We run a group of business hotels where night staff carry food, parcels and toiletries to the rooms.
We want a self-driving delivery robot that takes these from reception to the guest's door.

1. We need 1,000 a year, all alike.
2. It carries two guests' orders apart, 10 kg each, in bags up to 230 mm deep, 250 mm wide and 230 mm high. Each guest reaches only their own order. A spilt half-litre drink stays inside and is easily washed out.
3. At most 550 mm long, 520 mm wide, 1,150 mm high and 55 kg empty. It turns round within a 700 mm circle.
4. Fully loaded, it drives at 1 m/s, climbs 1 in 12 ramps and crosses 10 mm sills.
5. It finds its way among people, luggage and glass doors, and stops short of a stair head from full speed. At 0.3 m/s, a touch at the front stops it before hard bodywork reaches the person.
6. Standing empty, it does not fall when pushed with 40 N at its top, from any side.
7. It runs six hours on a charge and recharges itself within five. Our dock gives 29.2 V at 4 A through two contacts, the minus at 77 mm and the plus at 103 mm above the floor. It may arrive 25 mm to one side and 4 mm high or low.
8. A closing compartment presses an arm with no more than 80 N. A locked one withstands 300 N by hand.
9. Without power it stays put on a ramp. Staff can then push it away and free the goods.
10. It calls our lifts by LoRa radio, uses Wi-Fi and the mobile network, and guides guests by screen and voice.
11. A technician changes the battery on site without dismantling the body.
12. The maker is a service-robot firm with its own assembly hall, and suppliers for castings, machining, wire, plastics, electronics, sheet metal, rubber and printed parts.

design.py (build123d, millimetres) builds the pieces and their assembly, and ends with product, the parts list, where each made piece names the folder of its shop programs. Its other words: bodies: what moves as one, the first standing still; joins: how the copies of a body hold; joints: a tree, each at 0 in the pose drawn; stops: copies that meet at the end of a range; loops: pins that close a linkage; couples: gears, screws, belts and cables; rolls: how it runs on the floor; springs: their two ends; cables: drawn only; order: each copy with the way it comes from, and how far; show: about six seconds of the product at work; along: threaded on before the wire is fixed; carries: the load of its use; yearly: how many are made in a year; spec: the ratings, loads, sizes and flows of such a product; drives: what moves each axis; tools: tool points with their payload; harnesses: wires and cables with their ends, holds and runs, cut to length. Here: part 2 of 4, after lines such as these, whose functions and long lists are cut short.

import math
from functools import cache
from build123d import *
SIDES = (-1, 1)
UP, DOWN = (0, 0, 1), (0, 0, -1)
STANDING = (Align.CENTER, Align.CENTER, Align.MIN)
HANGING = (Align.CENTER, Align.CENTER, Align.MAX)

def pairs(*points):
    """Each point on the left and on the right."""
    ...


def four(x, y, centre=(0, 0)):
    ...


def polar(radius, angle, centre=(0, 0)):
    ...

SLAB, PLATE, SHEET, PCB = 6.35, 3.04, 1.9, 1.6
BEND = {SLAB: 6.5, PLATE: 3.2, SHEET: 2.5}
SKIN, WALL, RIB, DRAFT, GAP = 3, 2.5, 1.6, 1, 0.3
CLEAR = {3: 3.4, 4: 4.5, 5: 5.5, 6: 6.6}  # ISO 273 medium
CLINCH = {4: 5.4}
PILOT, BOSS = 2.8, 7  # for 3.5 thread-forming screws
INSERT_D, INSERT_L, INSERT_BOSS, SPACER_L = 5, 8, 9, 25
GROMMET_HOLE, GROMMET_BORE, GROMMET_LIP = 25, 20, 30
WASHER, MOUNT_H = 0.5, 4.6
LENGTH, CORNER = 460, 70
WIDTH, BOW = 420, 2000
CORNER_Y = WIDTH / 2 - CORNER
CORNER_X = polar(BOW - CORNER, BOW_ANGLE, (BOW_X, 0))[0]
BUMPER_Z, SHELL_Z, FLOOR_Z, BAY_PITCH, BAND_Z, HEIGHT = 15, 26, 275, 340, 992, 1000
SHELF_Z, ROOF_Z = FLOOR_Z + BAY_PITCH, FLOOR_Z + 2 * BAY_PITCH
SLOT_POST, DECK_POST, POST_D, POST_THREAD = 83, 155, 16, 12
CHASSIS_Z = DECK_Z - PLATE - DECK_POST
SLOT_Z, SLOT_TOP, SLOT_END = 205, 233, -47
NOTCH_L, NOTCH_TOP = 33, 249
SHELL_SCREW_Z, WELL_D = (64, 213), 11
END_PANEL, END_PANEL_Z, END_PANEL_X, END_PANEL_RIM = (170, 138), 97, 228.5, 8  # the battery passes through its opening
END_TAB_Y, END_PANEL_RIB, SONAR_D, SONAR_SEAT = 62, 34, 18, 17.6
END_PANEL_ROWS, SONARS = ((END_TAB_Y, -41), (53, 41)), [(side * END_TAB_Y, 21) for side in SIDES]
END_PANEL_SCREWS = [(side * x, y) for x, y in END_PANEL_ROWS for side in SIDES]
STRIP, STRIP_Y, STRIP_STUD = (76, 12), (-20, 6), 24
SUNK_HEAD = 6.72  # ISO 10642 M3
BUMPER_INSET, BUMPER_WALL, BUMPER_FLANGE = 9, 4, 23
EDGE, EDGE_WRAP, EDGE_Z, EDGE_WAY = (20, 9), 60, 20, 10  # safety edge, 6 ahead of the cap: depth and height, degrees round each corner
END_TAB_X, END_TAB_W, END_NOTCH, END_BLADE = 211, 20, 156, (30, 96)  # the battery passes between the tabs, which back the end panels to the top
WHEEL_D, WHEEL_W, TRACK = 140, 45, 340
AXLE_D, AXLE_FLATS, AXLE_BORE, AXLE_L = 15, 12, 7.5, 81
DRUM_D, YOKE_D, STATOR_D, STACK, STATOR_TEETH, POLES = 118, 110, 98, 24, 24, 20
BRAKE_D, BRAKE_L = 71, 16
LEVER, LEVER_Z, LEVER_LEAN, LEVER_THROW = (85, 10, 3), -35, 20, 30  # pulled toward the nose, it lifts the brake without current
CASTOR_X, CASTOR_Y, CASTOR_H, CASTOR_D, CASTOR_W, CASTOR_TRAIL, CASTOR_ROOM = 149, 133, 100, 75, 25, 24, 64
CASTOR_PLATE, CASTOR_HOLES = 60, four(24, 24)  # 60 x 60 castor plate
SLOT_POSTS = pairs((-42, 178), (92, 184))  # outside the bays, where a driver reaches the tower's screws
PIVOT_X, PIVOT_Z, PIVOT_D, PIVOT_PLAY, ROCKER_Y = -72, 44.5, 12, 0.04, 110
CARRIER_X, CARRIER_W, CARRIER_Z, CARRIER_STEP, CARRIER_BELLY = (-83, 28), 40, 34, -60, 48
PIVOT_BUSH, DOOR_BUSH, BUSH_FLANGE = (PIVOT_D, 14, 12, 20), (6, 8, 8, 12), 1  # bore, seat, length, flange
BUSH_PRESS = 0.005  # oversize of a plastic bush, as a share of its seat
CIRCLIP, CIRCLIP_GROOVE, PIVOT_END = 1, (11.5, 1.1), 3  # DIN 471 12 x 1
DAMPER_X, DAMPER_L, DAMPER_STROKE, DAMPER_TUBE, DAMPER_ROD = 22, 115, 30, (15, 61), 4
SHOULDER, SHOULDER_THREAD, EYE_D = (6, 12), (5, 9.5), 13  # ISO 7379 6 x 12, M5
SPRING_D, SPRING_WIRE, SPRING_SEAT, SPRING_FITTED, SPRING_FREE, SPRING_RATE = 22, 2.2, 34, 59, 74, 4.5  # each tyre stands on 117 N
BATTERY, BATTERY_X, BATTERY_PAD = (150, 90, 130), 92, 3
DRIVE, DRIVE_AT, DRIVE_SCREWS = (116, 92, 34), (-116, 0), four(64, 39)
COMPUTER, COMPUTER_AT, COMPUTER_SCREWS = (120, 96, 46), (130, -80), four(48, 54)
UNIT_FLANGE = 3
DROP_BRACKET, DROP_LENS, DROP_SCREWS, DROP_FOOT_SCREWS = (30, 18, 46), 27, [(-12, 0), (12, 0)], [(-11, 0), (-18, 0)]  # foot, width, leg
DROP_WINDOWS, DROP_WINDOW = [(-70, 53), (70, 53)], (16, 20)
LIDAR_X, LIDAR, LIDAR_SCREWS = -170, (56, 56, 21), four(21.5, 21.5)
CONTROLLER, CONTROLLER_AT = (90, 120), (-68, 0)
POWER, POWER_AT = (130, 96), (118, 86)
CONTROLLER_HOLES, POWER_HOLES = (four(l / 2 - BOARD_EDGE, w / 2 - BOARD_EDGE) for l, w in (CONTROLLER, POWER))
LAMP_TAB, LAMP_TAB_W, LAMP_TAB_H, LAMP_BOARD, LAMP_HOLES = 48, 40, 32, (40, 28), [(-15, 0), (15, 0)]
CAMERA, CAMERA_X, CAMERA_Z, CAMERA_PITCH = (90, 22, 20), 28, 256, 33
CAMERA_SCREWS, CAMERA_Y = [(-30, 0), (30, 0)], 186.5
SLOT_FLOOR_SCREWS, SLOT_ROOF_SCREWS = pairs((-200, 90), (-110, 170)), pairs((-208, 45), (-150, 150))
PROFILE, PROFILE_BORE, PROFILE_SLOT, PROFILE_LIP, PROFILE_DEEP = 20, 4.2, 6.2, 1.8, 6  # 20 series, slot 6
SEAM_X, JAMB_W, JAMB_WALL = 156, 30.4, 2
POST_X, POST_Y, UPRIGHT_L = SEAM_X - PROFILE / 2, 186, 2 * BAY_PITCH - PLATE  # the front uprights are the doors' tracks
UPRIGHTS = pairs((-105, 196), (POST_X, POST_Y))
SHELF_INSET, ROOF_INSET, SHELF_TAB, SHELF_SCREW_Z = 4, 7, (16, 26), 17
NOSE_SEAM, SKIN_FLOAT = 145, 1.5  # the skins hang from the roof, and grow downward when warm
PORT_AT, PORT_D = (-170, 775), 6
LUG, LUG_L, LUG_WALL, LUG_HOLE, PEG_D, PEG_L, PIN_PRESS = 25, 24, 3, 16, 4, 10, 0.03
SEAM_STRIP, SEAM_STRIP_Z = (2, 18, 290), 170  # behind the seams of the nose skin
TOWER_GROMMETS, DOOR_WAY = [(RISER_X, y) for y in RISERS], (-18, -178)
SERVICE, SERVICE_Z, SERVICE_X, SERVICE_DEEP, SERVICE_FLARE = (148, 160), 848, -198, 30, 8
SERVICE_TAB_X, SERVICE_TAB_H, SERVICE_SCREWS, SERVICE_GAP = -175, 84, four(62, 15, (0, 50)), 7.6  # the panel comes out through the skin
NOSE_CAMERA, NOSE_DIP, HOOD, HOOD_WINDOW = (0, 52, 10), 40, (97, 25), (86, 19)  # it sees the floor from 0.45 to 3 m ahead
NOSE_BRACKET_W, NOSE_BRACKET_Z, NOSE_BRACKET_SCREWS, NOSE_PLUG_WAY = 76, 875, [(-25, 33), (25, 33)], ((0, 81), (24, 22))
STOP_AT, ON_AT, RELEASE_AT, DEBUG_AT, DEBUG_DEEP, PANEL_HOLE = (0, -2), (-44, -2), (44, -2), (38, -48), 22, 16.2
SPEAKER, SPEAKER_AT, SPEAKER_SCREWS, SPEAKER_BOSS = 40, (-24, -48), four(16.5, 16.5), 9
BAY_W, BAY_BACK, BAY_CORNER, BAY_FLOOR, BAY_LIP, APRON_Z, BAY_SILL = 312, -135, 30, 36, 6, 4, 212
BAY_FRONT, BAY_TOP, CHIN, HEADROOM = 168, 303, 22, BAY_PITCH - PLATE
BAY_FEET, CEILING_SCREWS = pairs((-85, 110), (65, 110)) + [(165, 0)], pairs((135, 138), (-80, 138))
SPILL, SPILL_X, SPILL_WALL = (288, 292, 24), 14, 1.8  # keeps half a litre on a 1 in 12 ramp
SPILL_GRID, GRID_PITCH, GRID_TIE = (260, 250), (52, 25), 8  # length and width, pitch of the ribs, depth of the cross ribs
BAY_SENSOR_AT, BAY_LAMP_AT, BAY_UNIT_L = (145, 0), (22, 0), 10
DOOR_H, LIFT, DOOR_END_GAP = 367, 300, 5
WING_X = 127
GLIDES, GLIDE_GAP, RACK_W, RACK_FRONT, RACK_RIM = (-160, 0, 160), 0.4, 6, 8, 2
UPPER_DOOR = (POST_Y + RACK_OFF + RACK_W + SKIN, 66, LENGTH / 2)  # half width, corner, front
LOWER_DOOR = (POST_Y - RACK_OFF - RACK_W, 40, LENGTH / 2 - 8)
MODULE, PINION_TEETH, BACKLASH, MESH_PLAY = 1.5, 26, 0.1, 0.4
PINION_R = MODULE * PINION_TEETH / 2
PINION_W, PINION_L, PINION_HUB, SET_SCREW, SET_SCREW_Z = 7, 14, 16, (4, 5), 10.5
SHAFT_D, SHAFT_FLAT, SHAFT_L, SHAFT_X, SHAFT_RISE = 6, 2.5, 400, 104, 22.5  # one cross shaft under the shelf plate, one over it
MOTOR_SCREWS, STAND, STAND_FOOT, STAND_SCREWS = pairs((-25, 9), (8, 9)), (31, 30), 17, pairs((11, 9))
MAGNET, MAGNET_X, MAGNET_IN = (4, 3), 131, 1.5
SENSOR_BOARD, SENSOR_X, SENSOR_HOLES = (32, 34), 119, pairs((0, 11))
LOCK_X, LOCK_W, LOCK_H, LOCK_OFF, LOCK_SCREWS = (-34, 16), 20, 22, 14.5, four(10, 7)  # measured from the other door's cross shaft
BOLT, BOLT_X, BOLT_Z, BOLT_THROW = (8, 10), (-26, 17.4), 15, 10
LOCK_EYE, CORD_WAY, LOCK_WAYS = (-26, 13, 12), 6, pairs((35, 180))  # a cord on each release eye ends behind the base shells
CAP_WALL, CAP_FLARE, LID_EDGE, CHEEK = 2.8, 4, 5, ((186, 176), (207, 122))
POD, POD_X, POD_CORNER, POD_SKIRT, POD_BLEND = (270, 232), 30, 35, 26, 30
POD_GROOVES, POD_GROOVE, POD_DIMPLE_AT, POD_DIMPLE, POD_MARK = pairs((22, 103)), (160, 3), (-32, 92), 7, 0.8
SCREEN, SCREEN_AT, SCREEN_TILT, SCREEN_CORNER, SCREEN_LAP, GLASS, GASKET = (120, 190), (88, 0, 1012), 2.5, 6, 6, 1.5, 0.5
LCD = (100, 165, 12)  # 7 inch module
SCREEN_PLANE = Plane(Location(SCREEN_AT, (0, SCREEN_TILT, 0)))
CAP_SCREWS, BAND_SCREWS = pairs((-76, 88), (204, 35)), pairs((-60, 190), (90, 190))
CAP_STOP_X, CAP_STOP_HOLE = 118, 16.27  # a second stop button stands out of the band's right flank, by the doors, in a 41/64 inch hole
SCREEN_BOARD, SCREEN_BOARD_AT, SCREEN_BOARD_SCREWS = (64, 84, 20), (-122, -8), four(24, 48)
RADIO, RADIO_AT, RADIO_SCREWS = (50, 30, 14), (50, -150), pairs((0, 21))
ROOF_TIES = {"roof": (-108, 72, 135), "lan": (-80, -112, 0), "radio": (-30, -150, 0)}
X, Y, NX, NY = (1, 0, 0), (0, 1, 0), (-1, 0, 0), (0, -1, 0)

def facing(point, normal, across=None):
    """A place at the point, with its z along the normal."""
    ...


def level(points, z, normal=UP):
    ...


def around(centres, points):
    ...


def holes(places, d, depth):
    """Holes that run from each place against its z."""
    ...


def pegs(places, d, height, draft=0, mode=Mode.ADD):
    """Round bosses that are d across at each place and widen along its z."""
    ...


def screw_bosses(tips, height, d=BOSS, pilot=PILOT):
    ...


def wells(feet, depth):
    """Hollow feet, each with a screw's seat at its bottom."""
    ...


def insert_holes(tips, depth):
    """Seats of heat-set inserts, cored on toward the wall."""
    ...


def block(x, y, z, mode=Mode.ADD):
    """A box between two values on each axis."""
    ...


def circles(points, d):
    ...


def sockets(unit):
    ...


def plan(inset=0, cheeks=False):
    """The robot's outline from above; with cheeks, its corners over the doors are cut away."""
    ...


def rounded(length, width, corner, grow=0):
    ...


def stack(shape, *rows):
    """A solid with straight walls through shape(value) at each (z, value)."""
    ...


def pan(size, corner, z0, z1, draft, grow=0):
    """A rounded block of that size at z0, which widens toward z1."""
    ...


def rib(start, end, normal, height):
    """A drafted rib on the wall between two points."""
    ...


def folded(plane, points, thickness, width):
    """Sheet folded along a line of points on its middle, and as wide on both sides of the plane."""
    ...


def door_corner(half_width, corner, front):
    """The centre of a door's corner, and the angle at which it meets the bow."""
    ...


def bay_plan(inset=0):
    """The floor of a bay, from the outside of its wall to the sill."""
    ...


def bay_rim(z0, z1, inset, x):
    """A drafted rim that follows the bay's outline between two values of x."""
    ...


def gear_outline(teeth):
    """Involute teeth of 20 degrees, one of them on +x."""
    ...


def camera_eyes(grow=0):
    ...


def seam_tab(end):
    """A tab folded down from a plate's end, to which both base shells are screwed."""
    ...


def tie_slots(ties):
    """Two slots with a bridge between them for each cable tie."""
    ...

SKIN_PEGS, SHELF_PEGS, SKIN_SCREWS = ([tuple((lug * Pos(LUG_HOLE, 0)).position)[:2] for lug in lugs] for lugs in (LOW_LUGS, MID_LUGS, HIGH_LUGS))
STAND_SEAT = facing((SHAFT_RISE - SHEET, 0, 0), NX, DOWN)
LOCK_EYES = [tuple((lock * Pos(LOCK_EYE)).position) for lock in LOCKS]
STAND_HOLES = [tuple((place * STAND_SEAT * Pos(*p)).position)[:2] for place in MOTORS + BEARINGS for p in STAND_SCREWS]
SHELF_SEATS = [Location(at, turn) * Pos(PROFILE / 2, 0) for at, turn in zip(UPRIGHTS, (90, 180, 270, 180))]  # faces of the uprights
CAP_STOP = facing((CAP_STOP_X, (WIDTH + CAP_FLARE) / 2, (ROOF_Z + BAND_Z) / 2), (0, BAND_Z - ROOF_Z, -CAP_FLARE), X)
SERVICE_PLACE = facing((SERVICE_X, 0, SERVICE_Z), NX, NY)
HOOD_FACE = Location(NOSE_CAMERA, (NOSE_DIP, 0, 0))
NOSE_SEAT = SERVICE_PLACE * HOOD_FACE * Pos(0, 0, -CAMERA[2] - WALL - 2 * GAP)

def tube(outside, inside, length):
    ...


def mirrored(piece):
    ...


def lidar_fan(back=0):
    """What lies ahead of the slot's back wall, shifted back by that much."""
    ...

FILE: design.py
def make_slot_roof():
    top, fit, tips = NOTCH_TOP + 3, SKIN + GAP, level(SLOT_ROOF_SCREWS, FLOOR_Z - PLATE - SPACER_L, DOWN)
    reach = FLOOR_Z - PLATE - SPACER_L - SLOT_TOP - WALL
    with BuildPart() as roof:
        add(stack(plan, (SLOT_TOP, fit + 0.4), (top, fit)))
        add(stack(plan, (SLOT_TOP + WALL, fit + WALL + 0.4), (top, fit + WALL)), mode=Mode.SUBTRACT)
        add(stack(lidar_fan, (SLOT_TOP, SKIN), (top, SKIN + 0.5)), mode=Mode.INTERSECT)
        pegs(tips, INSERT_BOSS, reach + GAP, DRAFT / 2)
        insert_holes(tips, reach)
    return roof.part


def end_panel(strips):
    """Its face lies on z = 0."""
    foot, reach = END_TAB_X - END_PANEL_X, END_PANEL[1] / 2 - 2 * WALL
    with BuildPart() as panel:
        add(pan(END_PANEL, 8, 0, -END_PANEL_RIM, DRAFT))
        fillet(panel.edges().group_by(Axis.Z)[-1], 1.5)
        add(pan(END_PANEL, 8, -WALL, -END_PANEL_RIM, DRAFT, -WALL), mode=Mode.SUBTRACT)
        holes(level(SONARS, 0), SONAR_SEAT, WALL)
        with BuildSketch(), Locations(*DROP_WINDOWS):
            RectangleRounded(*DROP_WINDOW, 4)
        extrude(amount=-WALL, mode=Mode.SUBTRACT)
        add([rib((-x, y, -WALL), (x, y, -WALL), DOWN, END_PANEL_RIM) for x, y in END_PANEL_ROWS])
        add([rib((side * END_PANEL_RIB, -reach, -WALL), (side * END_PANEL_RIB, reach, -WALL), DOWN, END_PANEL_RIM - 1) for side in SIDES])
        pegs(level(END_PANEL_SCREWS, foot), WELL_D + 4, -foot - 1, DRAFT)
        pegs(level(END_PANEL_SCREWS, foot + WALL), WELL_D, -foot, DRAFT, Mode.SUBTRACT)
        holes(level(END_PANEL_SCREWS, foot + WALL), CLEAR[5], WALL)
        if strips:
            holes(level([(side * STRIP_STUD, y) for y in STRIP_Y for side in SIDES], 0), CLEAR[4], WALL)
    return panel.part


def make_sonar_panel():
    return end_panel(False)


def make_charge_panel():
    return end_panel(True)


def make_charging_strip():
    with BuildPart() as strip:
        with BuildSketch():
            SlotOverall(*STRIP)
            circles([(side * STRIP_STUD, 0) for side in SIDES], 4)
        extrude(amount=SHEET)
    return strip.part


# ---------------------------------------------------------------- tower frame

def make_floor_plate():
    with BuildPart() as plate:
        with BuildSketch():
            add(plan(SKIN + GAP))
            circles(SLOT_POSTS, CLEAR[6])
            circles(UPRIGHTS, CLEAR[5])
            circles(SLOT_ROOF_SCREWS, CLEAR[4])
            circles(TOWER_GROMMETS + [DOOR_WAY], GROMMET_HOLE)
            circles([eye[:2] for eye in LOCK_EYES], CORD_WAY)
            circles(around([(SENSOR_X, -POST_Y)], SENSOR_HOLES), 3)
            circles(BAY_FEET, CLINCH[4])
            circles(SKIN_PEGS, PEG_D - PIN_PRESS)
        extrude(amount=PLATE)
        seam_tab(-1)
    return plate.part


def make_shelf_plate():
    root, behind_racks = PLATE + BEND[PLATE] + 1, SHAFT_X + STAND[1] / 2
    with BuildPart() as plate:
        with BuildSketch():
            add(plan(SHELF_INSET))
            with Locations((behind_racks, 0)):
                Rectangle(LENGTH, WIDTH, align=(Align.MIN, Align.CENTER), mode=Mode.SUBTRACT)
            add(bay_plan())
            with Locations(*[seat * Pos(root, 0) for seat in SHELF_SEATS]):
                RectangleRounded(2 * PROFILE, PROFILE + 3, 1, align=(Align.MAX, Align.CENTER), mode=Mode.SUBTRACT)
                Rectangle(PROFILE, SHELF_TAB[0], align=(Align.MIN, Align.CENTER))
            circles(TOWER_GROMMETS + LOCK_WAYS, GROMMET_HOLE)
            circles([LOCK_EYES[0][:2]], CORD_WAY)
            circles(BAY_FEET + CEILING_SCREWS, CLINCH[4])
            circles(STAND_HOLES, 3)
            circles(SHELF_PEGS, PEG_D - PIN_PRESS)
        extrude(amount=PLATE, dir=UP)
        for seat in SHELF_SEATS:
            add(seat * folded(Plane.XZ, [(root + 1, PLATE / 2), (PLATE / 2, PLATE / 2), (PLATE / 2, SHELF_TAB[1])], PLATE, SHELF_TAB[0]))
            holes([seat * facing((PLATE, 0, SHELF_SCREW_Z), X)], CLEAR[5], PLATE)
    return plate.part


def make_roof_plate():
    root, middle = SERVICE_TAB_X + PLATE + BEND[PLATE] + 1, SERVICE_TAB_X + PLATE / 2
    face = Plane((SERVICE_TAB_X, 0, SERVICE_Z - ROOF_Z + PLATE), NY, NX)
    with BuildPart() as plate:
        with BuildSketch():
            add(plan(ROOF_INSET, True))
            circles(TOWER_GROMMETS, GROMMET_HOLE)
            circles(around([(SENSOR_X, POST_Y)], SENSOR_HOLES), 3)
            with Locations((root, 0)):
                RectangleRounded(100, SERVICE[0] + 8, 1.5, align=(Align.MAX, Align.CENTER), mode=Mode.SUBTRACT)
            circles(UPRIGHTS + CAP_SCREWS, CLEAR[5])
            circles(BAND_SCREWS, 10)
            circles(SKIN_SCREWS + CEILING_SCREWS, CLINCH[4])
            circles(around([SCREEN_BOARD_AT], SCREEN_BOARD_SCREWS) + around([RADIO_AT], RADIO_SCREWS), 3)
            tie_slots(ROOF_TIES)
        extrude(amount=PLATE)
        add(folded(Plane.XZ, [(root, PLATE / 2), (middle, PLATE / 2), (middle, PLATE - SERVICE_TAB_H)], PLATE, SERVICE[0]))
        with BuildSketch(face):
            with Locations(*SERVICE_SCREWS):
                Circle(CLINCH[4] / 2)
            with Locations(*NOSE_BRACKET_SCREWS):
                Circle(1.5)
            with Locations(NOSE_PLUG_WAY[0]):
                RectangleRounded(*NOSE_PLUG_WAY[1], 3)
        extrude(amount=-PLATE, mode=Mode.SUBTRACT)
    return plate.part


def make_nose_camera_bracket():
    """Leans forward from the roof's tab, so that the camera looks down at the way ahead."""
    x, tip = SERVICE_TAB_X - SHEET / 2, (NOSE_SEAT * Pos(0, CAMERA[1] / 2, -SHEET / 2)).position
    knee = tip.Z - (x - tip.X) / math.tan(math.radians(NOSE_DIP))
    with BuildPart() as bracket:
        add(folded(Plane.XZ, [(x, NOSE_BRACKET_Z), (x, knee), (tip.X, tip.Z)], SHEET, NOSE_BRACKET_W))
        with BuildSketch(Plane(NOSE_SEAT)):
            RectangleRounded(18, 11, 3)
            with Locations(*CAMERA_SCREWS):
                Circle(CLEAR[3] / 2)
        extrude(amount=-SHEET, mode=Mode.SUBTRACT)
        holes([SERVICE_PLACE * Pos(*p, SERVICE_X - SERVICE_TAB_X + SHEET) for p in NOSE_BRACKET_SCREWS], CLEAR[3], SHEET)
    return bracket.part


def make_upright():
    half, mouth = PROFILE / 2, PROFILE_SLOT / 2
    slot = [(half, mouth), (half - PROFILE_LIP, mouth), (half - PROFILE_LIP, 5.5), (6.6, 5.5), (half - PROFILE_DEEP, 2.9)]
    with BuildPart() as upright:
        with BuildSketch():
            RectangleRounded(PROFILE, PROFILE, 1.5)
            Circle(PROFILE_BORE / 2, mode=Mode.SUBTRACT)
            with PolarLocations(0, 4):
                Polygon(*slot, *[(x, -y) for x, y in slot[::-1]], align=None, mode=Mode.SUBTRACT)
        extrude(amount=UPRIGHT_L)
        holes([Pos(0, 0, UPRIGHT_L), facing((0, 0, 0), DOWN)], 5, POST_THREAD)
    return upright.part


def make_door_jamb():
    """Slides into the front slot of the upright at its origin, and keeps fingers from the racks."""
    face, neck, back = PROFILE / 2, PROFILE_SLOT / 2 - 0.1, PROFILE / 2 - PROFILE_LIP - 0.1
    half = [(face + JAMB_WALL, JAMB_W / 2), (face, JAMB_W / 2), (face, neck), (back, neck), (back, 4.5), (back - 1.5, 4.5), (back - 1.5, neck - 1.5), (face, neck - 1.5)]
    with BuildPart() as jamb:
        with BuildSketch() as section:
            Polygon(*half, *[(x, -y) for x, y in half[::-1]], align=None)
            fillet(section.vertices().group_by(Axis.X)[-1], 1.2)
        extrude(amount=UPRIGHT_L / 2, both=True)
    return jamb.part


def tower_skin():
    with BuildPart() as skin:
        with BuildSketch(Plane.XY.offset(FLOOR_Z + SKIN_FLOAT)):
            add(plan(0))
            add(plan(SKIN), mode=Mode.SUBTRACT)
        extrude(amount=2 * BAY_PITCH - SKIN_FLOAT - 0.5, dir=UP)
    return skin.part


@cache
def make_left_tower_skin():
    with BuildPart() as skin:
        add(tower_skin())
        block((-LENGTH, SEAM_X - 1.2), (-WIDTH, -NOSE_SEAM - GAP), (0, HEIGHT), Mode.INTERSECT)
        holes([facing((PORT_AT[0], -WIDTH / 2, PORT_AT[1]), NY)], PORT_D, 10)
    return skin.part


def make_right_tower_skin():
    return mirrored(make_left_tower_skin())


def make_nose_skin():
    with BuildPart() as skin:
        add(tower_skin())
        block((-LENGTH, 0), (GAP - NOSE_SEAM, NOSE_SEAM - GAP), (0, HEIGHT), Mode.INTERSECT)
        with BuildSketch(Plane.YZ), Locations((0, SERVICE_Z)):
            add(rounded(*SERVICE, 10, SERVICE_GAP))
        extrude(amount=-LENGTH, mode=Mode.SUBTRACT)
    return skin.part


def make_seam_strip():
    """Cemented to a side skin; the nose skin's edge lies on it."""
    thick, width, length = SEAM_STRIP
    with BuildPart() as strip:
        with BuildSketch():
            add(plan(SKIN))
            add(plan(SKIN + thick), mode=Mode.SUBTRACT)
            with Locations((-LENGTH / 2, NOSE_SEAM)):
                Rectangle(CORNER, width, mode=Mode.INTERSECT)
        extrude(amount=length / 2, both=True)
    return strip.part


def make_skin_lug():
    with BuildPart() as lug:
        with BuildSketch(Plane.XZ):
            Rectangle(LUG, LUG_WALL, align=Align.MIN)
            Rectangle(LUG_WALL, LUG, align=Align.MIN)
        extrude(amount=LUG_L / 2, both=True)
        holes([Pos(LUG_HOLE, 0, LUG_WALL)], CLEAR[4], LUG_WALL)
    return lug.part


def hood(inset):
    """The slanted cover of the nose camera."""
    with BuildPart() as cover:
        with Locations((0, SERVICE[1] / 2)):
            add(pan((HOOD[0], SERVICE[1]), 5, HOOD[1] - inset, -WALL - inset, DRAFT, -inset))
        split(bisect_by=Plane(HOOD_FACE).offset(-inset), keep=Keep.BOTTOM)
        if not inset:
            add(pan(SERVICE, 10, -WALL, SERVICE_DEEP, SERVICE_FLARE, 1), mode=Mode.INTERSECT)
    return cover.part


def make_service_panel():
    """A recess behind the nose skin, with its floor on z = 0."""
    grille = [polar(r, k * 360 / n, SPEAKER_AT) for r, n in ((0, 1), (6, 6), (12, 12)) for k in range(n)]
    with BuildPart() as panel:
        add(pan(SERVICE, 10, -WALL, SERVICE_DEEP, SERVICE_FLARE, WALL - GAP))
        fillet(panel.edges().group_by(Axis.Z)[0], 2)
        add(pan(SERVICE, 10, 0, SERVICE_DEEP, SERVICE_FLARE), mode=Mode.SUBTRACT)
        holes(level([STOP_AT, DEBUG_AT, ON_AT, RELEASE_AT], 0), PANEL_HOLE, WALL)
        holes(level(grille, 0), 3, WALL)
        add(hood(0))
        add(hood(WALL), mode=Mode.SUBTRACT)
        with Locations(NOSE_CAMERA[:2]):
            add(pan(HOOD_WINDOW, 2, -WALL, HOOD[1], DRAFT), mode=Mode.SUBTRACT)
        wells(level(SERVICE_SCREWS, SERVICE_X - SERVICE_TAB_X), SERVICE_TAB_X - SERVICE_X)
        screw_bosses(level(around([SPEAKER_AT], SPEAKER_SCREWS), -WALL - SPEAKER_BOSS), SPEAKER_BOSS, 6, 2.3)
        pegs(level([SPEAKER_AT], -WALL - SPEAKER_BOSS), SPEAKER - 3.4, SPEAKER_BOSS, DRAFT / 2)  # leads the sound to the grille
        pegs(level([SPEAKER_AT], -WALL - SPEAKER_BOSS), SPEAKER - 6, SPEAKER_BOSS, -DRAFT / 2, Mode.SUBTRACT)
    return panel.part


# ---------------------------------------------------------------- bays and doors

def make_bay_floor():
    under = BAY_FLOOR - WALL
    with BuildPart() as floor:
        add(stack(bay_plan, (under, 0), (BAY_FLOOR, 0)))
        add(bay_rim(BAY_FLOOR, BAY_FLOOR + BAY_LIP, SKIN + 0.1, (-LENGTH, BAY_FRONT - 4)))
        add(bay_rim(under, APRON_Z, 0, (SHAFT_X + 14, LENGTH)))
        add([rib((BAY_BACK + 8, side * y, under), (BAY_SILL - 10, side * y, under), DOWN, 6.5) for y in (14, 50, 86, 130) for side in SIDES])
        add([rib((x, 4 - BAY_W / 2, under), (x, BAY_W / 2 - 4, under), DOWN, 12) for x in (-100, -70, -10, 50, 80, 130, 180)])
        wells(level(BAY_FEET, 0), BAY_FLOOR)
    return floor.part


def make_bay_ceiling():
    top, brow = BAY_TOP + WALL, HEADROOM - 1
    with BuildPart() as ceiling:
        add(stack(bay_plan, (BAY_TOP, 0), (top, 0)))
        split(bisect_by=Plane.YZ.offset(BAY_FRONT - WALL), keep=Keep.BOTTOM)
        with BuildSketch(Plane.XZ):  # the slanted chin
            Polygon((BAY_FRONT - WALL, BAY_TOP), (BAY_FRONT, BAY_TOP), (BAY_FRONT + CHIN, brow), (BAY_FRONT + CHIN - SKIN, brow), (BAY_FRONT - 1.5, top), (BAY_FRONT - WALL, top), align=None)
        extrude(amount=BAY_W / 2 + SKIN, both=True)
        add(bay_rim(BAY_TOP, BAY_TOP - BAY_LIP, SKIN + 0.1, (-LENGTH, BAY_FRONT - 4)))
        add([rib((x, 8 - BAY_W / 2, top), (x, BAY_W / 2 - 8, top), UP, 7) for x in (-60, 0, 45)])
        wells(level(CEILING_SCREWS, HEADROOM, DOWN), HEADROOM - BAY_TOP)
        holes(level([BAY_SENSOR_AT, BAY_LAMP_AT], top), SONAR_SEAT, WALL)
        holes(level(CAP_SCREWS[::2], top), 10, WALL)  # vents, through which the cap's screws are reached
    return ceiling.part


def make_bay_wall():
    y, back = (BAY_W + SKIN) / 2, BAY_BACK - SKIN / 2
    with BuildPart() as wall:
        with BuildSketch(Plane.XY.offset(BAY_FLOOR)):
            with BuildLine():
                FilletPolyline((BAY_FRONT, -y), (back, -y), (back, y), (BAY_FRONT, y), radius=BAY_CORNER + SKIN / 2)
            trace(line_width=SKIN)
        extrude(amount=BAY_TOP - BAY_FLOOR, dir=UP)
        holes([facing((POST_X, WIDTH / 2, BAY_TOP - 50), Y)], 6, WIDTH)  # for the key: the lower door's screws pass here in turn
    return wall.part


def spill_body(inset):
    """Its walls lean out by a quarter of their height."""
    low = (inset - SPILL[2]) / 4 - inset
    with BuildPart() as body:
        add(stack(lambda grow: rounded(*SPILL[:2], BAY_CORNER, grow), (inset, low), (SPILL[2], -inset)))
        fillet(body.edges().group_by(Axis.Z)[0], 5 - inset)
    return body.part


def make_spill_tray():
    with BuildPart() as tray:
        add(spill_body(0))
        add(spill_body(SPILL_WALL), mode=Mode.SUBTRACT)
    return tray.part


def make_spill_grid():
    """Stands in the tray, level with its rim; a spilt drink runs under the cross ribs and round the ends of the long ones."""
    x, y, top = SPILL_GRID[0] / 2, SPILL_GRID[1] / 2, SPILL[2] - SPILL_WALL - GAP
    along = [k * GRID_PITCH[1] for k in range(-5, 6)]
    across = [k * GRID_PITCH[0] for k in range(-2, 3)]
    with BuildPart() as grid:
        add([rib((-x, at, top), (x, at, top), DOWN, top) for at in along] + [rib((at, -y, top), (at, y, top), DOWN, GRID_TIE) for at in across])
    return grid.part


def sash(half_width, corner, front, heads):
    """A bowed front, two corners and two wings; the screws' heads face outward (1) or inward (-1)."""
    centre, angle = door_corner(half_width, corner, front)
    with BuildPart() as door:
        with BuildSketch():
            with BuildLine():
                for inset in (0, SKIN):
                    CenterArc((front - BOW, 0), BOW - inset, 0, angle)
                    bend = CenterArc(centre, corner - inset, angle, 90 - angle)
                    Line(bend @ 1, (WING_X, half_width - inset))
                Line((WING_X, half_width), (WING_X, half_width - SKIN))
                mirror(about=Plane.XZ)
            make_face()
        extrude(amount=DOOR_H / 2, both=True)
        with Locations(*door_screws(half_width, heads)):
            CounterSinkHole(CLEAR[3] / 2, SUNK_HEAD / 2, 2 * SKIN, 90)
    return door.part


def door_screws(half_width, heads):
    return [facing((POST_X, side * (half_width - SKIN * (heads < 0)), z), (0, side * heads, 0)) for side in SIDES for z in GLIDES]


def make_lower_door():
    return sash(*LOWER_DOOR, -1)


def make_upper_door():
    return sash(*UPPER_DOOR, 1)


def make_door_rack():
    """It runs along y, with its glides on x = 0; the door's wing lies on top, and shuts the magnet in."""
    pitch, line, slope = math.pi * MODULE, SHAFT_X + PINION_R + MESH_PLAY - POST_X, math.tan(math.radians(20))
    root, tip, count = line + 1.25 * MODULE, line - MODULE, round(DOOR_H / 2 / pitch)
    flanks = [(x, side * (pitch / 4 + (x - line) * slope)) for side, x in ((1, root), (1, tip), (-1, tip), (-1, root))]
    teeth = [(x, y + (k - 0.5) * pitch) for k in range(count, -count, -1) for x, y in flanks]
    screws = level([(0, y) for y in GLIDES], RACK_W, DOWN)
    with BuildPart() as rack:
        with BuildSketch():
            Polygon((RACK_FRONT, -DOOR_H / 2), (RACK_FRONT, DOOR_H / 2), (root, DOOR_H / 2), *teeth, (root, -DOOR_H / 2), align=None)
        extrude(amount=RACK_W)
        with Locations(((root + RACK_FRONT) / 2, 0)):
            add(pan((RACK_FRONT - root - 2 * RACK_RIM, DOOR_H - 2 * RACK_RIM), 1, WALL, RACK_W, 2), mode=Mode.SUBTRACT)
        pegs(screws, BOSS, RACK_W - 1, 2)
        pegs(screws, CLEAR[3], RACK_W, mode=Mode.SUBTRACT)
        with Locations(*level(pairs((MAGNET_X - POST_X, DOOR_H / 2 - MAGNET_IN - MAGNET[1] / 2)), RACK_W)):
            add(pan((MAGNET[0] + 7, MAGNET[1] + 2.6), 0.5, 0, 1 - RACK_W, 2))
            Box(MAGNET[0] + 0.1, MAGNET[1] + 0.1, MAGNET[0] + 0.1, align=HANGING, mode=Mode.SUBTRACT)
    return rack.part


def make_door_pinion():
    with BuildPart() as pinion:
        extrude(gear_outline(PINION_TEETH), amount=PINION_W, dir=UP)
        Cylinder(PINION_HUB / 2, PINION_L, align=STANDING)
        with Locations((0, 0, PINION_L)):
            CounterSinkHole(SHAFT_D / 2, SHAFT_D / 2 + 0.4, counter_sink_angle=90)
        holes([facing((PINION_HUB / 2, 0, SET_SCREW_Z), X)], SET_SCREW[0], PINION_HUB / 2)
    return pinion.part


def shaft_stand(thickness, screws, d):
    """Its origin is on the shaft, and its foot lies toward +x."""
    x, z = SHAFT_RISE - thickness / 2, SHEET - thickness / 2
    with BuildPart() as bracket:
        add(folded(Plane.XZ, [(-STAND[0], z), (x, z), (x, -STAND_FOOT)], thickness, STAND[1]))
        fillet(bracket.edges().filter_by(Axis.Z).group_by(Axis.X)[0] + bracket.edges().filter_by(Axis.X).group_by(Axis.Z)[0], 4)
        holes([Pos(0, 0, SHEET)], DOOR_BUSH[1], thickness)
        holes(level(screws, SHEET), d, thickness)
        holes([STAND_SEAT * Pos(*p, thickness - SHEET) for p in STAND_SCREWS], CLEAR[3], thickness)
    return bracket.part


def make_shaft_bracket():
    """Carries a door motor."""
    return shaft_stand(SHEET, MOTOR_SCREWS, CLEAR[3])


def make_lock_bracket():
    """Carries the bush of one door's shaft, and the lock of the other door."""
    return shaft_stand(PLATE, [(y - LOCK_OFF, x) for x, y in LOCK_SCREWS], 3)


# ---------------------------------------------------------------- cap

def band_body(inset):
    return Solid.make_loft([plan(inset, True).outer_wire().moved(Pos(0, 0, ROOF_Z)), plan(inset - CAP_FLARE).outer_wire().moved(Pos(0, 0, BAND_Z))], ruled=True)


def band_moulding():
    with BuildPart() as band:
        add(band_body(0))
        add(band_body(CAP_WALL), mode=Mode.SUBTRACT)
        with BuildSketch(Plane.XY.offset(ROOF_Z)):
            with Locations(*[(x, math.copysign(WIDTH / 2, y)) for x, y in BAND_SCREWS]):
                SlotOverall(60, 24, rotation=90)
            Rectangle(LENGTH, WIDTH - CAP_WALL, mode=Mode.INTERSECT)
        extrude(amount=CAP_WALL)
        holes(level(BAND_SCREWS, ROOF_Z + CAP_WALL), CLEAR[5], CAP_WALL)
    return band.part


def make_cap_band():
    with BuildPart() as band:
        add(band_moulding())
        holes([CAP_STOP * Pos(0, 0, 1)], CAP_STOP_HOLE, 2 * CAP_WALL)
    return band.part


@cache
def lid_body(inset):
    """The lid with the low pod that carries the screen."""
    top = HEIGHT - inset
    foot = rounded(*POD, POD_CORNER, POD_SKIRT - inset / 4).moved(Pos(POD_X, 0, top))
    crown = rounded(*POD, POD_CORNER, -inset / 4).moved(SCREEN_PLANE.location * Pos(POD_X - SCREEN_AT[0], 0, -inset))
    with BuildPart() as body:
        add(stack(plan, (BAND_Z, inset - CAP_FLARE - 1), (top, inset - CAP_FLARE - 0.8)))
        fillet(body.edges().group_by(Axis.Z)[-1], LID_EDGE - inset)
        add(Solid.make_loft([foot.outer_wire(), crown.outer_wire()], ruled=True))
        fillet([e for e in body.edges() if crown.distance_to(e @ 0.5) < 0.01], POD_BLEND - inset)
        fillet([e for e in body.edges() if foot.distance_to(e @ 0.5) < 0.01], POD_BLEND + inset)
    return body.part


def make_cap_lid():
    tips = level(CAP_SCREWS, ROOF_Z + SPACER_L) + level(BAND_SCREWS, ROOF_Z + CAP_WALL + SPACER_L)
    seat = GLASS + GASKET
    with BuildPart() as lid:
        add(lid_body(0))
        add(lid_body(CAP_WALL), mode=Mode.SUBTRACT)
        for tip in tips:
            reach = max(point.Z for point, _ in lid_body(CAP_WALL).find_intersection_points(Axis(tip.position, UP))) - tip.position.Z
            pegs([tip], INSERT_BOSS, reach + CAP_WALL / 2, DRAFT / 2)
            insert_holes([tip], reach - 0.5)
        add([rib((x, side * 156, HEIGHT - CAP_WALL), (x, side * (WIDTH / 2 + GAP), HEIGHT - CAP_WALL), DOWN, 9) for x in (-140, -20, 60, 140) for side in SIDES])  # their ends back the band
        add([rib((-LENGTH / 2 + 3, y, HEIGHT - CAP_WALL), (-146, y, HEIGHT - CAP_WALL), DOWN, 9) for y in (-60, 60)])
        with Locations(SCREEN_PLANE):
            add(pan(SCREEN, SCREEN_CORNER, -seat - WALL, -1, 10, WALL))
            add(pan(SCREEN, SCREEN_CORNER, -seat, 1, DRAFT, 1), mode=Mode.SUBTRACT)
            add(pan(SCREEN, SCREEN_LAP + 2, -seat - WALL, 0, 0, -SCREEN_LAP), mode=Mode.SUBTRACT)
        with Locations(*[SCREEN_PLANE.location * Pos(x - SCREEN_AT[0], y) for x, y in POD_GROOVES]):
            add(pan(POD_GROOVE, 1, -POD_MARK, 1, 15), mode=Mode.SUBTRACT)
        pegs([SCREEN_PLANE.location * Pos(POD_DIMPLE_AT[0] - SCREEN_AT[0], POD_DIMPLE_AT[1], -POD_MARK)], POD_DIMPLE, 2, 15, Mode.SUBTRACT)
    return lid.part


def make_screen_gasket():
    with BuildPart() as gasket:
        with BuildSketch():
            add(rounded(*SCREEN, SCREEN_CORNER))
            add(rounded(*SCREEN, SCREEN_LAP + 2, -SCREEN_LAP), mode=Mode.SUBTRACT)
        extrude(amount=GASKET)
    return gasket.part


# ---------------------------------------------------------------- bare circuit boards

def bare_board(size, screws):
    with BuildPart() as board:
        with BuildSketch():
            Rectangle(*size)
            circles(screws, 3.2)
        extrude(amount=PCB)
    return board.part


def make_power_board():
    return bare_board(POWER, POWER_HOLES)


def make_controller_board():
    return bare_board(CONTROLLER, CONTROLLER_HOLES)

def make_lamp_board():
    return bare_board(LAMP_BOARD, LAMP_HOLES)


def make_door_sensor_board():
    return bare_board(SENSOR_BOARD, SENSOR_HOLES)


# ---------------------------------------------------------------- bought: hub motor (axis z, axle toward -z)

HUB_BEARING = (32, 9)  # 6002-2RS
HUB_WALL, HUB_BEARING_Z, CAM_RING = 3, 10.5, (34, 22)
AIR_GAP, POLE_T, POLE_GAP = 0.6, 2, 3  # N35SH magnets in a mild steel yoke
STATOR_SLOT, HUB_COIL = (3, 6.4), (8.8, 5.8)  # a slot's width at its root and under the tooth tips; a coil's width and its window


def make_hub_axle():
    with BuildPart() as axle:
        pegs([Pos(0, 0, -AXLE_L)], AXLE_D, AXLE_L + WHEEL_W / 2 - HUB_WALL - 0.5)
        chamfer(axle.edges().filter_by(GeomType.CIRCLE), 0.5)
        for side in SIDES:
            block((-AXLE_D, AXLE_D), (side * AXLE_FLATS / 2, side * AXLE_D), (-AXLE_L, ROCKER_Y + CARRIER_W / 2 - TRACK / 2), Mode.SUBTRACT)
        pegs([Pos(0, 0, 4 - AXLE_L)], AXLE_BORE, AXLE_L - 10, mode=Mode.SUBTRACT)  # the leads' way, potted at its mouth
        holes([facing((AXLE_D / 2, 0, -7), X)], 6, AXLE_D / 2)
    return axle.part


def make_hub_stator():
    root, top = (width / 2 for width in STATOR_SLOT)
    with BuildPart() as stator:
        with BuildSketch():
            Circle(STATOR_D / 2)
            with PolarLocations(0, STATOR_TEETH, 180 / STATOR_TEETH):
                Polygon((33, -root), (46, -top), (47, -1), (50, -1), (50, 1), (47, 1), (46, top), (33, root), align=None, mode=Mode.SUBTRACT)
            Circle(27, mode=Mode.SUBTRACT)
        extrude(amount=STACK / 2, both=True)
        Cylinder(27, 6)
        Hole(AXLE_D / 2)
    return stator.part


def make_hub_winding():
    with BuildPart() as winding:
        with PolarLocations(39.5, STATOR_TEETH):
            Box(11, HUB_COIL[0], STACK + 7)
            Box(11, HUB_COIL[1], STACK, mode=Mode.SUBTRACT)
        with Locations((0, 0, -STACK / 2 - 3)):
            add(tube(70, 64, 2))
    return winding.part


def make_hub_encoder():
    with BuildPart() as encoder:
        with Locations((0, 0, 3)):
            add(tube(50, 20, PCB))
        with Locations((20, 0, 3 + PCB)):
            Box(5, 6, 4, align=STANDING)
    return encoder.part


def make_hub_brake():
    """The coil body, fast on the axle; springs press its disc, which turns with the cover, when the coil has no current."""
    length, width, thick = LEVER
    flanks = [[polar(r, side * LEVER_THROW / 2, polar(width / 2, side * (90 + LEVER_THROW / 2))) for r in (0, length)] for side in SIDES]
    with BuildPart() as brake:
        pegs(level([(0, 0)], -WHEEL_W / 2 - 0.5, DOWN), BRAKE_D, BRAKE_L)
        chamfer(brake.edges().sort_by(Axis.Z)[0], 1)
        holes([Pos(0, 0)], AXLE_D, AXLE_L)
        with BuildSketch(Plane.XY.offset(LEVER_Z)):
            Polygon(*flanks[0], *flanks[1][::-1], align=None)
            Circle(CAM_RING[0] / 2 + 0.1)
            Circle(CAM_RING[1] / 2 - 0.05, mode=Mode.SUBTRACT)
        extrude(amount=thick / 2 + 0.05, both=True, mode=Mode.SUBTRACT)
    return brake.part


def make_brake_lever():
    """Its cam ring lifts the armature, and rests in a detent at each end of the throw."""
    length, width, thick = LEVER
    with BuildPart() as lever:
        with BuildSketch(Plane.XY.offset(LEVER_Z)):
            RectangleRounded(length, width, 4, align=(Align.MIN, Align.CENTER))
            Circle(CAM_RING[0] / 2)
            Circle(CAM_RING[1] / 2, mode=Mode.SUBTRACT)
        extrude(amount=thick / 2, both=True)
    return lever.part


def make_hub_magnet_ring():
    with BuildPart() as ring:
        with BuildSketch():
            Circle(YOKE_D / 2)
            Circle(STATOR_D / 2 + AIR_GAP, mode=Mode.SUBTRACT)
            with PolarLocations(STATOR_D / 2, POLES):
                Rectangle(2 * (AIR_GAP + POLE_T), POLE_GAP, mode=Mode.SUBTRACT)
        extrude(amount=STACK / 2, both=True)
    return ring.part


def hub_end():
    """An end wall of the drum with its bearing seat."""
    with BuildPart() as end:
        pegs([Pos(0, 0, WHEEL_W / 2 - HUB_WALL)], DRUM_D, HUB_WALL)
        chamfer(end.edges().sort_by(Axis.Z)[-1], 1)
        with Locations((0, 0, HUB_BEARING_Z)):
            add(tube(HUB_BEARING[0] + 8, HUB_BEARING[0], HUB_BEARING[1]))
        with Locations((0, 0, WHEEL_W / 2 - HUB_WALL)), PolarLocations(34, 6):
            Box(30, 2.5, 2.5, align=HANGING)
    return end.part


def make_hub_drum():
    with BuildPart() as drum:
        add(hub_end())
        with Locations((0, 0, HUB_WALL - WHEEL_W / 2)):
            add(tube(DRUM_D, YOKE_D, WHEEL_W - 2 * HUB_WALL))
    return drum.part


def make_hub_cover():
    with BuildPart() as cover:
        mirror(hub_end(), about=Plane.XY)
        Hole(AXLE_D / 2 + 0.5)
        with Locations((0, 0, -WHEEL_W / 2)), PolarLocations(YOKE_D / 2, 6):
            Cylinder(2.7, 1.6, align=HANGING)
    return cover.part


def make_hub_bearing():
    return tube(HUB_BEARING[0], AXLE_D + 0.04, HUB_BEARING[1])


def make_tyre():
    with BuildPart() as tyre:
        with BuildSketch(Plane.XZ) as section:
            with Locations((DRUM_D / 2, 0)):
                Rectangle((WHEEL_D - DRUM_D) / 2, WHEEL_W, align=(Align.MIN, Align.CENTER))
            fillet(section.vertices().group_by(Axis.X)[-1], 8)
            with Locations((WHEEL_D / 2, 0)), GridLocations(0, 7, 1, 4):
                Rectangle(4, 2, mode=Mode.SUBTRACT)
        revolve()
    return tyre.part


# ---------------------------------------------------------------- bought: coil-over damper (the lower eye on the origin, its axis along y)

PISTON, PISTON_Z, SEAT_T = (12, 4), 77, 3


def damper_eye(z):
    with Locations(facing((0, 0, z), Y)):
        Cylinder(EYE_D / 2, SHOULDER[1] - GAP)
        Cylinder(SHOULDER[0] / 2 + 0.03, SHOULDER[1], mode=Mode.SUBTRACT)


def make_damper_body():
    d, length = DAMPER_TUBE
    with BuildPart() as body:
        pegs([Pos(0, 0, DAMPER_L - length)], d, length - 18)
        pegs([Pos(0, 0, SPRING_SEAT + SPRING_FITTED)], SPRING_D + 2, SEAT_T)
        pegs([facing((0, 0, DAMPER_L), DOWN)], 9, 18)
        damper_eye(DAMPER_L)
        with Locations((0, 0, PISTON_Z)):
            Cylinder(PISTON[0] / 2 + 0.04, DAMPER_STROKE + PISTON[1], mode=Mode.SUBTRACT)
        holes([Pos(0, 0, PISTON_Z)], DAMPER_ROD + 0.08, length)
    return body.part


def make_damper_rod():
    with BuildPart() as rod:
        pegs([Pos(0, 0)], 8, SPRING_SEAT)
        pegs([Pos(0, 0, SPRING_SEAT - SEAT_T)], SPRING_D + 2, SEAT_T)
        pegs([Pos(0, 0, SPRING_SEAT)], SPRING_D - 2 * SPRING_WIRE - 0.6, 2)  # centres the spring
        pegs([Pos(0, 0)], DAMPER_ROD, PISTON_Z)
        with Locations((0, 0, PISTON_Z)):
            Cylinder(PISTON[0] / 2, PISTON[1])
        damper_eye(0)
    return rod.part


def make_damper_spring():
    return tube(SPRING_D, SPRING_D - 2 * SPRING_WIRE, SPRING_FITTED)


# ---------------------------------------------------------------- bought: castor (its plate's top on z = 0)

CASTOR_AXLE = Location((-CASTOR_TRAIL, 0, CASTOR_D / 2 - CASTOR_H), (90, 0, 0))


def make_castor_plate():
    with BuildPart() as plate:
        extrude(rounded(CASTOR_PLATE, CASTOR_PLATE, 5), amount=-2)
        holes(level(CASTOR_HOLES, 0), 6.2, 2)
        pegs(level([(0, 0)], -2, DOWN), 29, 3.8, 45)  # upper ball race
        pegs(level([(0, 0)], -2, DOWN), 8, 10.2)  # king pin
        pegs(level([(0, 0)], -12.2, DOWN), 11.6, 1.8, -45)
    return plate.part


def make_castor_fork():
    with BuildPart() as fork:
        with BuildSketch(Plane.YZ), Locations((0, -10 - CASTOR_H)):
            RectangleRounded(CASTOR_W + 9, 2 * CASTOR_H, 5)
            RectangleRounded(CASTOR_W + 5, 2 * CASTOR_H - 4, 3, mode=Mode.SUBTRACT)
        extrude(amount=CASTOR_D, both=True)
        with BuildSketch(Plane.XZ) as side:
            Polygon((20, -10), (-20, -10), (-38, -88), (20, -20), align=None)
            fillet(side.vertices().sort_by(Axis.Y)[0], 7)
        extrude(amount=CASTOR_D, both=True, mode=Mode.INTERSECT)
        pegs([Pos(0, 0, -10)], 40, 4, -22)  # lower ball race
        holes([Pos(0, 0)], 8.2, 14)
        with Locations(CASTOR_AXLE):
            Cylinder(3, CASTOR_W + 15)
        with BuildSketch(Plane(CASTOR_AXLE).offset(CASTOR_W / 2 + 4.5), Plane(CASTOR_AXLE).offset(-CASTOR_W / 2 - 8)):
            RegularPolygon(4.8, 6, major_radius=False)
        extrude(amount=3.5)
    return fork.part


def make_castor_wheel():
    with BuildPart() as wheel:
        with Locations(CASTOR_AXLE):
            Cylinder(CASTOR_D / 2, CASTOR_W)
        fillet(wheel.edges().filter_by(GeomType.CIRCLE), 5)
        with Locations(*[CASTOR_AXLE * Pos(0, 0, side * CASTOR_W / 2) for side in SIDES]):
            Cylinder(CASTOR_D / 3, 15, mode=Mode.SUBTRACT)
        with Locations(CASTOR_AXLE):
            Cylinder(7.4, CASTOR_W + 4.6)
            Cylinder(3.1, CASTOR_W + 5, mode=Mode.SUBTRACT)
    return wheel.part


# ---------------------------------------------------------------- bought: electric units

def make_door_motor():
    """Its mounting face lies on z = 0."""
    with BuildPart() as motor:
        block((-31.5, 14.5), (-16, 16), (-25, 0))
        fillet(motor.edges().filter_by(Axis.Z), 3)
        pegs([facing((-31.5, 0, -12.5), NX)], 24.4, 31)
        pegs([facing((-62.5, 0, -12.5), NX)], 22, 13.5)  # encoder
        holes([Pos(0, 0)], 9.06, 25)
        holes([Pos(0, 0, -2)], 12.1, 21)
        holes(level(MOTOR_SCREWS, 0), 3, 5)
        sockets("Door motor")
    return motor.part


def make_door_motor_shaft():
    """The hollow output, with a D bore."""
    with BuildPart() as shaft:
        pegs([Pos(0, 0, -24.7)], 9, 24.4)
        pegs([Pos(0, 0, -22.9)], 12, 20.8)
        add(d_bar(0.01, SHAFT_L), mode=Mode.SUBTRACT)
    return shaft.part


BOLT_COLLAR = 3


def make_door_lock():
    """Its mounting face lies on z = 0; the eye of its release lever hangs toward +y."""
    x, y, z = LOCK_EYE
    with BuildPart() as lock:
        block(LOCK_X, (-LOCK_W / 2, LOCK_W / 2), (0, LOCK_H))
        fillet(lock.edges().filter_by(Axis.Z), 2)
        block((x - 3, x + 3), (0, y + 3), (z - 0.75, z + 0.75))
        holes([Pos(x, y, LOCK_H)], 2.5, LOCK_H)
        holes(level(LOCK_SCREWS, LOCK_H), CLEAR[3], LOCK_H)
        with Locations(facing((BOLT_X[0], 0, BOLT_Z), X, Y)):
            Box(BOLT[0] + 0.1, BOLT[1] + 0.1, LOCK_X[1] - LOCK_X[0], align=STANDING, mode=Mode.SUBTRACT)
            Box(BOLT[0] + 2.2, BOLT[1] + 0.1, BOLT_COLLAR + BOLT_THROW, align=STANDING, mode=Mode.SUBTRACT)
        sockets("Door lock")
    return lock.part


def make_lock_bolt():
    """Drawn back."""
    with BuildPart() as bolt, Locations(facing((BOLT_X[0], 0, BOLT_Z), X, Y)):
        Box(*BOLT, BOLT_X[1] - BOLT_X[0], align=STANDING)
        Box(BOLT[0] + 2, BOLT[1], BOLT_COLLAR, align=STANDING)
    return bolt.part


def cased_unit(name, size, screws, thread, fins=0):
    """A case on a flange, with its sockets."""
    reach = [max(size[k], 2 * max(p[k] for p in screws) + 12) for k in (0, 1)]
    with BuildPart() as unit:
        extrude(rounded(*size[:2], 3), amount=size[2])
        extrude(rounded(*reach, 3), amount=UNIT_FLANGE)
        holes(level(screws, UNIT_FLANGE), CLEAR[thread], UNIT_FLANGE)
        if fins:
            with Locations(((fins - size[0]) / 2, 0, size[2])), GridLocations(0, 8, 1, int(size[1] / 8) - 1):
                Box(fins, 5, 7, align=HANGING, mode=Mode.SUBTRACT)
        sockets(name)
    return unit.part


def make_servo_drive():
    return cased_unit("Servo drive", DRIVE, DRIVE_SCREWS, 4, 80)


def make_computer():
    return cased_unit("Computer", COMPUTER, COMPUTER_SCREWS, 4, COMPUTER[0])


def make_screen_board():
    return cased_unit("Screen computer", SCREEN_BOARD, SCREEN_BOARD_SCREWS, 3)


def make_radio_module():
    return cased_unit("Radio module", RADIO, RADIO_SCREWS, 3)


def make_battery():
    with BuildPart() as battery:
        Box(*BATTERY, align=STANDING)
        fillet(battery.edges(), 4)
        sockets("Battery")
    return battery.part


def make_lidar():
    with BuildPart() as lidar:
        extrude(rounded(*LIDAR[:2], 6), amount=LIDAR[2])
        pegs([Pos(0, 0, LIDAR[2])], 12, 12)  # spindle
        holes(level(LIDAR_SCREWS, 0, DOWN), 3, 5)
        sockets("Lidar")
    return lidar.part


def make_lidar_rotor():
    with BuildPart() as rotor:
        pegs([Pos(0, 0, LIDAR[2] + 0.5)], 50, 19)
        fillet(rotor.edges().sort_by(Axis.Z)[-1], 3)
        pegs([Pos(0, 0, LIDAR[2])], 12.1, 12, mode=Mode.SUBTRACT)
        holes([facing((-25, side * 7, LIDAR[2] + 9), NX) for side in SIDES], 10, 5)
    return rotor.part


def make_depth_camera():
    with BuildPart() as camera:
        extrude(rounded(*CAMERA[:2], 3), amount=CAMERA[2])
        extrude(camera_eyes().moved(Pos(0, 0, CAMERA[2])), amount=WALL, dir=UP)
        holes(level(CAMERA_SCREWS, 0, DOWN), 3, 6)
        sockets("Depth camera")
    return camera.part


def sleeved_unit(name, length):
    """A barrel in a rubber sleeve, which is pushed into a panel from its face, z = 0."""
    with BuildPart() as unit:
        pegs([Pos(0, 0, -length)], SONAR_D, length)
        pegs([Pos(0, 0)], SONAR_D + 4, 1.5, -30)
        pegs(level([(0, 0)], -WALL, DOWN), SONAR_D + 1, 2.5, -15)  # the sleeve's bead, behind the panel
        holes([Pos(0, 0, 1.5)], 14, 0.4)
        sockets(name)
    return unit.part


def make_ultrasonic_sensor():
    return sleeved_unit("Ultrasonic sensor", 20)


def make_bay_sensor():
    return sleeved_unit("Bay sensor", BAY_UNIT_L)


def make_bay_lamp():
    return sleeved_unit("Bay lamp", BAY_UNIT_L)


def make_drop_sensor():
    with BuildPart() as sensor:
        extrude(rounded(32, 14, 3), amount=-12)
        Cylinder(5, 2, align=STANDING)
        holes(level(DROP_SCREWS, 0), 3, 6)
        sockets("Drop sensor")
    return sensor.part


def make_safety_edge():
    """As it lies on the bumper's bow and round both leading corners."""
    depth, height = EDGE
    ends = [[(-CORNER_X, side * CORNER_Y), polar(-WIDTH, -side * EDGE_WRAP, (-CORNER_X, side * CORNER_Y))] for side in SIDES]
    with BuildPart() as edge:
        with BuildSketch(Plane.XY.offset(EDGE_Z)):
            add(plan(BUMPER_INSET - depth))
        extrude(amount=height / 2, both=True)
        fillet(edge.edges().filter_by(Axis.Z, reverse=True), 4)
        with BuildSketch():
            Polygon(*ends[1], *ends[0][::-1], align=None)
        extrude(amount=SHELL_Z, dir=UP, mode=Mode.INTERSECT)
        add(stack(plan, (BUMPER_Z, BUMPER_INSET + GAP), (CHASSIS_Z - SLAB, BUMPER_INSET)), mode=Mode.SUBTRACT)
    return edge.part


def make_touchscreen():
    with BuildPart() as screen:
        extrude(rounded(*SCREEN, SCREEN_CORNER), amount=-GLASS)
        extrude(rounded(*LCD[:2], 1), amount=-LCD[2])
        sockets("Touchscreen")
    return screen.part


def make_speaker():
    """Its frame's front lies on z = 0."""
    with BuildPart() as speaker:
        extrude(rounded(SPEAKER, SPEAKER, 3), amount=-1)
        pegs(level([(0, 0)], -1, DOWN), 36, 9, -35)
        pegs(level([(0, 0)], -10, DOWN), 28, 8)
        pegs(level([(0, 0)], 0, DOWN), 33, 6, -60, Mode.SUBTRACT)
        holes(level(SPEAKER_SCREWS, 0), CLEAR[3], 1)
    return speaker.part


STOP_TABS, STOP_DEEP, BUTTON_TABS, BUTTON_DEEP = four(3.5, 3.5), 34, [(-4, 0), (4, 0)], 33


def panel_part(head, height, depth, tabs):
    """A head on an M16 x 1 barrel, with solder tabs behind."""
    with BuildPart() as part:
        pegs([Pos(0, 0)], head, height)
        chamfer(part.edges().sort_by(Axis.Z)[-1], 0.8)
        pegs(level([(0, 0)], 0, DOWN), 16, 12)
        pegs(level([(0, 0)], 0, DOWN), 14.5, depth - 6 * bool(tabs))
        if tabs:
            with Locations(*level(tabs, -depth)):
                Box(2.8, 0.5, 6, align=STANDING)
    return part.part


def make_stop_button():
    return panel_part(20, 5, STOP_DEEP, STOP_TABS)


def make_stop_button_head():
    with BuildPart() as head:
        pegs([Pos(0, 0, 13)], 30, 14)
        fillet(head.edges().sort_by(Axis.Z)[-1], 7)
        pegs([Pos(0, 0, 5)], 13, 8)
    return head.part


def make_push_button():
    with BuildPart() as button:
        add(panel_part(18, 2, BUTTON_DEEP, BUTTON_TABS))
        pegs([Pos(0, 0, 2)], 12, 0.5)
    return button.part


def make_key_switch():
    """The key is out; it lifts the brakes only while a hand holds it turned."""
    with BuildPart() as switch:
        add(panel_part(19, 6, BUTTON_DEEP, BUTTON_TABS))
        pegs([Pos(0, 0, 6)], 11, 1)
        with Locations((0, 0, 7)):
            Box(1.8, 6.5, 16, align=HANGING, mode=Mode.SUBTRACT)
    return switch.part


def make_debug_port():
    with BuildPart() as port:
        add(panel_part(19, 2, DEBUG_DEEP, []))
        with BuildSketch(Plane.XY.offset(2)):
            SlotOverall(8.4, 2.6)  # USB-C receptacle
        extrude(amount=-6.2, mode=Mode.SUBTRACT)
        sockets("Debug port")
    return port.part


# ---------------------------------------------------------------- bought: small parts

def make_bush(bore, seat, length, flange):
    """Its flange stands on z = 0."""
    with BuildPart() as bush:
        Cylinder(seat * (1 + BUSH_PRESS) / 2, length - BUSH_FLANGE, align=HANGING)
        chamfer(bush.edges().sort_by(Axis.Z)[0], 0.4)
        Cylinder(flange / 2, BUSH_FLANGE, align=STANDING)
        Hole(bore / 2 + 0.04)
    return bush.part


def make_circlip():
    """DIN 471, as it sits in its groove."""
    inner = CIRCLIP_GROOVE[0] / 2
    with BuildPart() as ring:
        with BuildSketch():
            with Locations((0, 0.4)):
                Circle(inner + 1.4)
            with Locations((0, -inner - 0.5)):
                RectangleRounded(10, 5, 1.5)
            Circle(inner, mode=Mode.SUBTRACT)
            Rectangle(3.3, 2 * inner, align=(Align.CENTER, Align.MAX), mode=Mode.SUBTRACT)
            circles([(side * 3.3, -inner - 1.2) for side in SIDES], 1.7)
        extrude(amount=CIRCLIP)
    return ring.part


def d_bar(grow, length):
    with BuildPart() as bar:
        Cylinder(SHAFT_D / 2 + grow, length)
        split(bisect_by=Plane.YZ.offset(SHAFT_FLAT + max(grow, 0)), keep=Keep.BOTTOM)
    return bar.part


def make_cross_shaft():
    return d_bar(-0.01, SHAFT_L)


def make_grommet():
    with BuildPart() as grommet:
        pegs([Pos(0, 0), facing((0, 0, -PLATE), DOWN)], GROMMET_LIP, 2, -30)
        Cylinder(GROMMET_HOLE / 2, PLATE, align=HANGING)
        Hole(GROMMET_BORE / 2)
    return grommet.part


def make_foot(d, height):
    with BuildPart() as foot:
        pegs([facing((0, 0, 0), DOWN)], d, height, -15)
    return foot.part


def make_tie_mount():
    with BuildPart() as mount:
        extrude(rounded(19, 19, 2), amount=1.5)
        Box(9, 6, MOUNT_H, align=STANDING)
        block((-2.5, 2.5), (-3, 3), (1.5, MOUNT_H - 1.2), Mode.SUBTRACT)
    return mount.part


def slot_block(half, length, thread):
    """The profile's face lies on z = 0, its slot along y."""
    with BuildPart() as nut:
        with BuildSketch(Plane.XZ):
            Polygon(*half[::-1], *[(-x, z) for x, z in half], align=None)
        extrude(amount=length / 2, both=True)
        Cylinder(thread / 2, PROFILE, mode=Mode.SUBTRACT)
    return nut.part


def make_slot_nut():
    return slot_block([(2.9, -0.3), (2.9, -PROFILE_LIP), (5, -PROFILE_LIP), (5, -3.5), (3.2, -5.3)], 10, 5)


def make_door_glide():
    return slot_block([(2.95, GLIDE_GAP), (2.95, -2.1), (4.8, -2.1), (4.8, -3.4), (3, -5.2)], 16, 3)


def make_screw(d, length, head, height, key):
    """Button head, ISO 7380, or a pan head."""
    with BuildPart() as screw:
        with BuildSketch(Plane.XZ):
            with BuildLine():
                Polyline((key * 0.65, height), (0, height), (0, -length), (0.4 * d, -length), (d / 2, 0.1 * d - length), (d / 2, 0), (head / 2, 0), (head / 2, 0.15 * height))
                RadiusArc((key * 0.65, height), (head / 2, 0.15 * height), 0.6 * head)
            make_face()
        revolve()
        with BuildSketch(Plane.XY.offset(height)):
            RegularPolygon(key / 2, 6, major_radius=False)
        extrude(amount=-0.6 * height, mode=Mode.SUBTRACT)
    return screw.part


def make_button_screw(d, length):
    return make_screw(d, length, *{3: (5.7, 1.65, 2), 4: (7.6, 2.2, 2.5), 5: (9.5, 2.75, 3), 6: (10.5, 3.3, 4)}[d])


def make_shoulder_screw():
    """ISO 7379; the shoulder seats on z = 0."""
    (d, length), (thread, reach), head, neck = SHOULDER, SHOULDER_THREAD, (10, 4.5), (3.86, 2.4)
    with BuildPart() as screw:
        pegs([Pos(0, 0)], d, length)
        pegs([Pos(0, 0, length)], *head)
        pegs([Pos(0, 0, -neck[1])], *neck)
        pegs([Pos(0, 0, -reach)], thread, reach - neck[1])
        with BuildSketch(Plane.XY.offset(length + head[1])):
            RegularPolygon(1.5, 6, major_radius=False)
        extrude(amount=-2.5, mode=Mode.SUBTRACT)
    return screw.part


def make_tapping_screw(d, length):
    with BuildPart() as screw:
        Cylinder(0.95 * d, 0.8 * d, align=STANDING)
        fillet(screw.edges().sort_by(Axis.Z)[-1], 0.4 * d)
        Cylinder(d / 2, length - 0.8 * d, align=HANGING)
        pegs(level([(0, 0)], 0.8 * d - length, DOWN), d, 0.8 * d, -26)
        with Locations((0, 0, 0.8 * d)), PolarLocations(0, 2, 0, 180):
            Box(d, 0.22 * d, d, mode=Mode.SUBTRACT)
    return screw.part
